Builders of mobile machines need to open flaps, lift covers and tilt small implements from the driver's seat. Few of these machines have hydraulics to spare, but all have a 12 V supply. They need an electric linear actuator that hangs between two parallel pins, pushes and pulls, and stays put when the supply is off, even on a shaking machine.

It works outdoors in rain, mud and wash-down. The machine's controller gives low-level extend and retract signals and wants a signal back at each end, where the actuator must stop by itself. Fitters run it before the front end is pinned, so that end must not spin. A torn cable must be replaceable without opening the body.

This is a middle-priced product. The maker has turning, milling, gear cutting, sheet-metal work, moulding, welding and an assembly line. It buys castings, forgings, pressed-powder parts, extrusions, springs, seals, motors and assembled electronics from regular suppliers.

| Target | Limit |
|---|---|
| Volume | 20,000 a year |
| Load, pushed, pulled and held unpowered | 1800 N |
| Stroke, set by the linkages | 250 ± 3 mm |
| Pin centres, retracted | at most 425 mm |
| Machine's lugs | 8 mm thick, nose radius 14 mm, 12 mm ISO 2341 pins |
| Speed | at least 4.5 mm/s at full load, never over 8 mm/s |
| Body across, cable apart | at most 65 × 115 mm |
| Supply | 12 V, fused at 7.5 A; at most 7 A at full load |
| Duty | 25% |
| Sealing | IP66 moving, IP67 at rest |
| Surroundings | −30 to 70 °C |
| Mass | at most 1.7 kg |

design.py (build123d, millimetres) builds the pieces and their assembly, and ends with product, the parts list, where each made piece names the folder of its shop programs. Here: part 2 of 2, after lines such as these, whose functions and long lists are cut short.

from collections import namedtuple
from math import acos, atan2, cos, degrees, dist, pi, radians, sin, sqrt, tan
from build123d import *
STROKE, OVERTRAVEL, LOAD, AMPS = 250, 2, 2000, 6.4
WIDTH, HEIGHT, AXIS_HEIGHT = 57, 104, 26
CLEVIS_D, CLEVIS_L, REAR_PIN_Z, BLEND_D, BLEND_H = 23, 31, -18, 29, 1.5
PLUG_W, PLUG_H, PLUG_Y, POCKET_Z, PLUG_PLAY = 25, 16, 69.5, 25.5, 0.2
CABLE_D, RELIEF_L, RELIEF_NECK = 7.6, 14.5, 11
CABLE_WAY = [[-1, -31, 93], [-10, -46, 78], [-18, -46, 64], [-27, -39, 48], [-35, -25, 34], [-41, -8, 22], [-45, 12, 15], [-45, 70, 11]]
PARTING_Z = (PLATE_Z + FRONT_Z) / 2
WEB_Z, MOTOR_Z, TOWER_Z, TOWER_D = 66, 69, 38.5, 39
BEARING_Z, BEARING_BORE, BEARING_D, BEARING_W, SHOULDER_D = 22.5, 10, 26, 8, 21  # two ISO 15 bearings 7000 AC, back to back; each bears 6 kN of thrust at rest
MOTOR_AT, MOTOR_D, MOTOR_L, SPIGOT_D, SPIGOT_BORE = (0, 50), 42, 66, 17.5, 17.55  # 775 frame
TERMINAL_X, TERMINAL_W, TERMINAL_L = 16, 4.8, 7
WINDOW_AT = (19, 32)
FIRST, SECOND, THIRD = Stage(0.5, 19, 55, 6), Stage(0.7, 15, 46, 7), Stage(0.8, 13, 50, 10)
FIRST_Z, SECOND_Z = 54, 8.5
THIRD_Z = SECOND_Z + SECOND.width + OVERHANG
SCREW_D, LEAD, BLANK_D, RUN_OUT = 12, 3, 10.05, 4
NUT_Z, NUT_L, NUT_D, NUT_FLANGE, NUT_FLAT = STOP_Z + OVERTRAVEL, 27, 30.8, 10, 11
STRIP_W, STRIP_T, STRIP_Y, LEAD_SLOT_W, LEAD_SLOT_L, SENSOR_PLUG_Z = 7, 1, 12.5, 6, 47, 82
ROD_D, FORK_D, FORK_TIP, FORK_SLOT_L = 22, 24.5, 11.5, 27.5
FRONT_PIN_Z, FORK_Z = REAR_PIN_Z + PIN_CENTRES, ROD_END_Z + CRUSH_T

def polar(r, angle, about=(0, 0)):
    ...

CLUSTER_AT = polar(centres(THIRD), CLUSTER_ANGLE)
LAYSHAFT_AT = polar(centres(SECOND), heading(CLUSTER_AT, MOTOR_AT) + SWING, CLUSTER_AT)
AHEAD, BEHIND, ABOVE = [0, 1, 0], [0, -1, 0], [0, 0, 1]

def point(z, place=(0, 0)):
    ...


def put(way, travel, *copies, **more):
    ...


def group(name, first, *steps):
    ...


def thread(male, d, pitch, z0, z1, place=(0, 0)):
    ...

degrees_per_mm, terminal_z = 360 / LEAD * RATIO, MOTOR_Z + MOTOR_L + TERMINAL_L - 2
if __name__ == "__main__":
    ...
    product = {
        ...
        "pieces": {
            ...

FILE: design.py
            "Plug screw": {"bought": "ISO 14583 M3x10 A2 six-lobe screw, locking patch", "material": "stainless steel", "finish": "stainless steel", "threads": [thread(True, 3, 0.5, 0, -10)]},
            "Board screw": {"bought": "ISO 14583 M3x8 six-lobe screw, locking patch", "material": "steel", "finish": "zinc steel", "threads": [thread(True, 3, 0.5, 0, -8)]},
            "Motor screw": {"bought": "ISO 14580 M4x8 six-lobe screw, locking patch", "material": "steel", "finish": "zinc steel", "threads": [thread(True, 4, 0.7, 0, -8)]},
            "Tube screw": {"bought": "ISO10642 M3x8"},  # with a locking patch
            "Plug washer": {"bought": "NF E 25-514 A2 washer 3.2x8x0.8", "material": "stainless steel", "finish": "stainless steel"},
            "Nut washer": {"bought": "ISO7089 M8"},
        },
        "bodies": {
            "case": ["Middle plate-1"],
            "rotor": ["Motor shaft-1", "Motor pinion-1"],
            "layshaft": ["Pinion shaft-1", "First gear-1"],
            "cluster": ["Cluster gear-1"],
            "screw": ["Lead screw-1", "Output gear-1", "Tip guide-1", *[f"{name}-{k}" for name in ("Lock nut", "Nut washer", "Bearing inner ring") for k in (1, 2)]],
            "rod": ["Drive nut-1", "Magnet-1", "Rod-1", "Fork seal-1", "Front fork-1"],
        },
        "joins": [
            ["Motor pinion-1", "Motor shaft-1", "press"], ["First gear-1", "Pinion shaft-1", "press"], ["Gear pin-1", "Middle plate-1", "press"],
            ["Bush-1", "Middle plate-1", "press"], ["Bush-2", "Rear housing-1", "press"], ["Rod bush-1", "Tube cap-1", "press"], ["Strain relief-1", "Receptacle-1", "overmould"],
            ["Dowel-1", "Rear housing-1", "press"], ["Dowel-2", "Rear housing-1", "press"], ["Magnet-1", "Drive nut-1", "glue"], ["Sensor strip-1", "Cover tube-1", "glue"],
            ["Wiper seal-1", "Tube cap-1", "snap"], ["Tube O-ring-1", "Front housing-1", "snap"], ["Strain relief-1", "Plug cover-1", "snap"], ["Circlip-1", "Middle plate-1", "snap"],
            ["Rod-1", "Drive nut-1", "glue"],  # screwed up to the flange with thread locker
        ],
        "joints": [  # the Hall switches end the stroke; the stops lie OVERTRAVEL beyond
            {"name": "motor", "type": "hinge", "on": "case", "moves": "rotor", "at": point(MOTOR_Z, MOTOR_AT), "axis": AHEAD, "range": [-OVERTRAVEL * degrees_per_mm, (STROKE + OVERTRAVEL) * degrees_per_mm]},
            {"name": "layshaft", "type": "hinge", "on": "case", "moves": "layshaft", "at": point(FIRST_Z, LAYSHAFT_AT), "axis": AHEAD},
            {"name": "cluster", "type": "hinge", "on": "case", "moves": "cluster", "at": point(THIRD_Z, CLUSTER_AT), "axis": AHEAD, "holds_by": ["Brake disc-1", "Cluster gear-1"]},
            {"name": "screw", "type": "hinge", "on": "case", "moves": "screw", "at": point(BEARING_Z), "axis": AHEAD},
            {"name": "stroke", "type": "slide", "on": "case", "moves": "rod", "at": point(NUT_Z), "axis": AHEAD, "range": [-OVERTRAVEL, STROKE + OVERTRAVEL]},
        ],
        "couples": [
            {"follows": "layshaft", "drive": "motor", "ratio": -FIRST.pinion / FIRST.wheel, "between": ["First gear-1", "Motor pinion-1"]},
            {"follows": "cluster", "drive": "layshaft", "ratio": -SECOND.pinion / SECOND.wheel, "between": ["Cluster gear-1", "Pinion shaft-1"]},
            {"follows": "screw", "drive": "cluster", "ratio": -THIRD.pinion / THIRD.wheel, "between": ["Output gear-1", "Cluster gear-1"]},
            {"follows": "stroke", "drive": "screw", "ratio": -LEAD / 360, "between": ["Drive nut-1", "Lead screw-1"]},
        ],
        "stops": [
            {"joint": "stroke", "at": -OVERTRAVEL, "between": ["Drive nut-1", "Lead screw-1"]},
            {"joint": "stroke", "at": STROKE + OVERTRAVEL, "between": ["Drive nut-1", "Tip guide-1"]},
        ],
        "order": [
            {"put": ["Middle plate-1"]},
            put(BEHIND, 45, "Bush-1", "Gear pin-1"),
            *[put(AHEAD, 55, f"Bearing outer ring-{k}", f"Bearing inner ring-{k}") for k in (1, 2)],
            put(AHEAD, 40, "Circlip-1"),
            group("motor", ["Motor-1", "Motor shaft-1"], put(BEHIND, 15, "Motor pinion-1")),
            put(AHEAD, 30, "@motor"),
            put(BEHIND, 75, "Motor screw-1", "Motor screw-2"),
            group("spindle", ["Lead screw-1"], put(AHEAD, 300, "Drive nut-1"), put(ABOVE, 10, "Magnet-1"), put(AHEAD, 20, "Tip guide-1"),
                  put(AHEAD, 15, "Nut washer-2"), put(AHEAD, 15, "Lock nut-2"), put(AHEAD, 295, "Rod-1")),  # the thread is greased first
            put(AHEAD, 145, "@spindle"),
            put(BEHIND, 30, "Output gear-1"),
            put(BEHIND, 20, "Nut washer-1"),
            put(BEHIND, 15, "Lock nut-1"),
            group("tube", ["Cover tube-1"], put(BEHIND, 280, "Sensor strip-1")),  # bore and splines are greased
            put(AHEAD, 310, "@tube"),
            put([1, 0, 0], 20, "Tube screw-1"),
            put([-1, 0, 0], 20, "Tube screw-2"),
            group("cap", ["Tube cap-1"], put(BEHIND, 20, "Rod bush-1"), put(BEHIND, 15, "Cap O-ring-1"), put(AHEAD, 10, "Wiper seal-1")),
            put(AHEAD, 35, "@cap"),  # with medium thread locker
            put(AHEAD, 10, "Fork seal-1"),
            put(AHEAD, 20, "Front fork-1"),
            group("layshaft", ["Pinion shaft-1"], put(AHEAD, 20, "First gear-1")),
            put(BEHIND, 70, "@layshaft"),
            put(BEHIND, 55, "Control board-1"),
            put(BEHIND, 50, "Board screw-1", "Board screw-2", "Board screw-3"),
            put(BEHIND, 40, "Brake spring-1"),
            put(BEHIND, 30, "Thrust washer-1"),
            put(BEHIND, 30, "Cluster gear-1"),  # then all three meshes are greased
            put(BEHIND, 70, "Housing seal-1"),
            put(AHEAD, 315, "Housing seal-2"),
            group("front", ["Front housing-1"], put(AHEAD, 10, "Tube O-ring-1"), put(AHEAD, 15, "Vent-1")),
            put(AHEAD, 315, "@front"),
            group("rear", ["Rear housing-1"], put(AHEAD, 65, "Bush-2", "Brake disc-1"), put(AHEAD, 15, "Dowel-1", "Dowel-2")),
            put(BEHIND, 70, "@rear"),
            put(BEHIND, 90, *[f"Housing screw-{k}" for k in (1, 2, 3, 4)]),
            group("plug", ["Receptacle-1"], put(BEHIND, 15, "Strain relief-1"), put(AHEAD, 15, "Plug seal-1"), put(BEHIND, 45, "Plug cover-1")),
            put(BEHIND, 45, "@plug"),
            put(BEHIND, 20, "Plug washer-1"),
            put(BEHIND, 30, "Plug screw-1"),
        ],
        "harnesses": [
            {"name": "Motor leads", "after": "Board screw-1",
             "ends": {"board": {"board": "Control board-1", "ref": "J2"},
                      **{end: {"on": "Motor-1", "by": "solder", "at": point(terminal_z, (x, MOTOR_AT[1] - TERMINAL_W / 2)), "out": [0, 0, -1]} for end, x in (("a", TERMINAL_X), ("b", -TERMINAL_X))}},
             "holds": {"can": {"by": "tape", "on": "Motor-1", "at": point(MOTOR_Z + 45, polar(MOTOR_D / 2 + 2.2, -50, MOTOR_AT)), "along": AHEAD}},
             "runs": [["board", 64, point(PARTING_Z, (WINDOW_AT[0], 34)), "can"], ["can", 40, "a"], ["can", 62, point(terminal_z, (0, 30)), "b"]],
             "wires": [["MOTOR_A", "board.1", "a.1", "AWG18 silicone red", AMPS], ["MOTOR_B", "board.2", "b.1", "AWG18 silicone black", AMPS]]},
            {"name": "Sensor leads", "after": "@tube",
             "ends": {"board": {"board": "Control board-1", "ref": "J3", "after": "Board screw-1"}, "strip": {"board": "Sensor strip-1", "ref": "J1"}},
             "holds": {"dab": {"by": "glue", "on": "Middle plate-1", "at": point(PARTING_Z, (WINDOW_AT[0], 25.4)), "along": AHEAD}},
             "runs": [["board", 25, "dab", 35, point(SENSOR_PLUG_Z, (9, 25)), "strip"]],
             "wires": [[net, f"board.{pin}", f"strip.{pin}", f"AWG28 {colour}", 0.02]
                       for pin, (net, colour) in enumerate([("HALL_IN", "white"), ("+5V", "red"), ("GND", "black"), ("HALL_OUT", "yellow")], 1)]},
            {"name": "Supply cable", "after": "Receptacle-1",  # the machine fuses it at 7.5 A
             "ends": {"board": {"board": "Control board-1", "ref": "J1", "after": "@plug", "amps": 6.5, "drawn": "Strain relief-1", "at": point(-RELIEF_L, (0, PLUG_Y)), "out": BEHIND},
                      "machine": {"by": "open", "at": [-42, 150, 12], "out": BEHIND}},
             "runs": [["board", 277, *CABLE_WAY, "machine"]],
             "cables": [{"kind": "6x0.75 PUR cable", "d": CABLE_D, "from": "board", "to": "machine",
                         "cores": [[net, str(pin), str(pin), colour, amps] for pin, (net, colour, amps) in enumerate(
                             [("EXTEND", "brown", 0.01), ("RETRACT", "orange", 0.01), ("END_OUT", "violet", 0.1), ("VIN", "red", AMPS), ("END_IN", "grey", 0.1), ("GND", "black", AMPS)], 1)]}]},
        ],
        "show": [{"move": {"motor": STROKE * degrees_per_mm}, "seconds": 3, "steady": True}, {"move": {"motor": 0}, "seconds": 3, "steady": True}],
        "fills": [{"in": copy, "of": "synthetic lithium grease NLGI 2", "litres": 0.005} for copy in ("Rear housing-1", "Cover tube-1")],  # for life: gears; thread and splines
        "stands": False,
        "mounted": ["Rear housing-1"],  # it hangs between two pins, the other in the front fork
        "carries": [{"on": ["Front fork-1"], "newtons": LOAD, "way": BEHIND}],
        "spec": {
            "volts": 12, "watts": 76, "ip": 67,  # at 25% duty; IP66 while it moves
            "grams": 2050,
            "size": [CLEVIS_L + FRONT_PIN_Z + FORK_TIP, WIDTH, HEIGHT],
            "mates": [["Rear housing-1", "ISO 2341 clevis pin 12", point(REAR_PIN_Z), [1, 0, 0]], ["Front fork-1", "ISO 2341 clevis pin 12", point(FRONT_PIN_Z), [1, 0, 0]]],
            "work": [{"drive": "motor", "by": "motor", "out": "stroke", "travel": STROKE, "newtons": LOAD, "rated": 120}],
            "loads": [{"on": "Front fork-1", "newtons": LOAD, "way": way, "at": point(FRONT_PIN_Z)} for way in (AHEAD, BEHIND)],
        },
    }
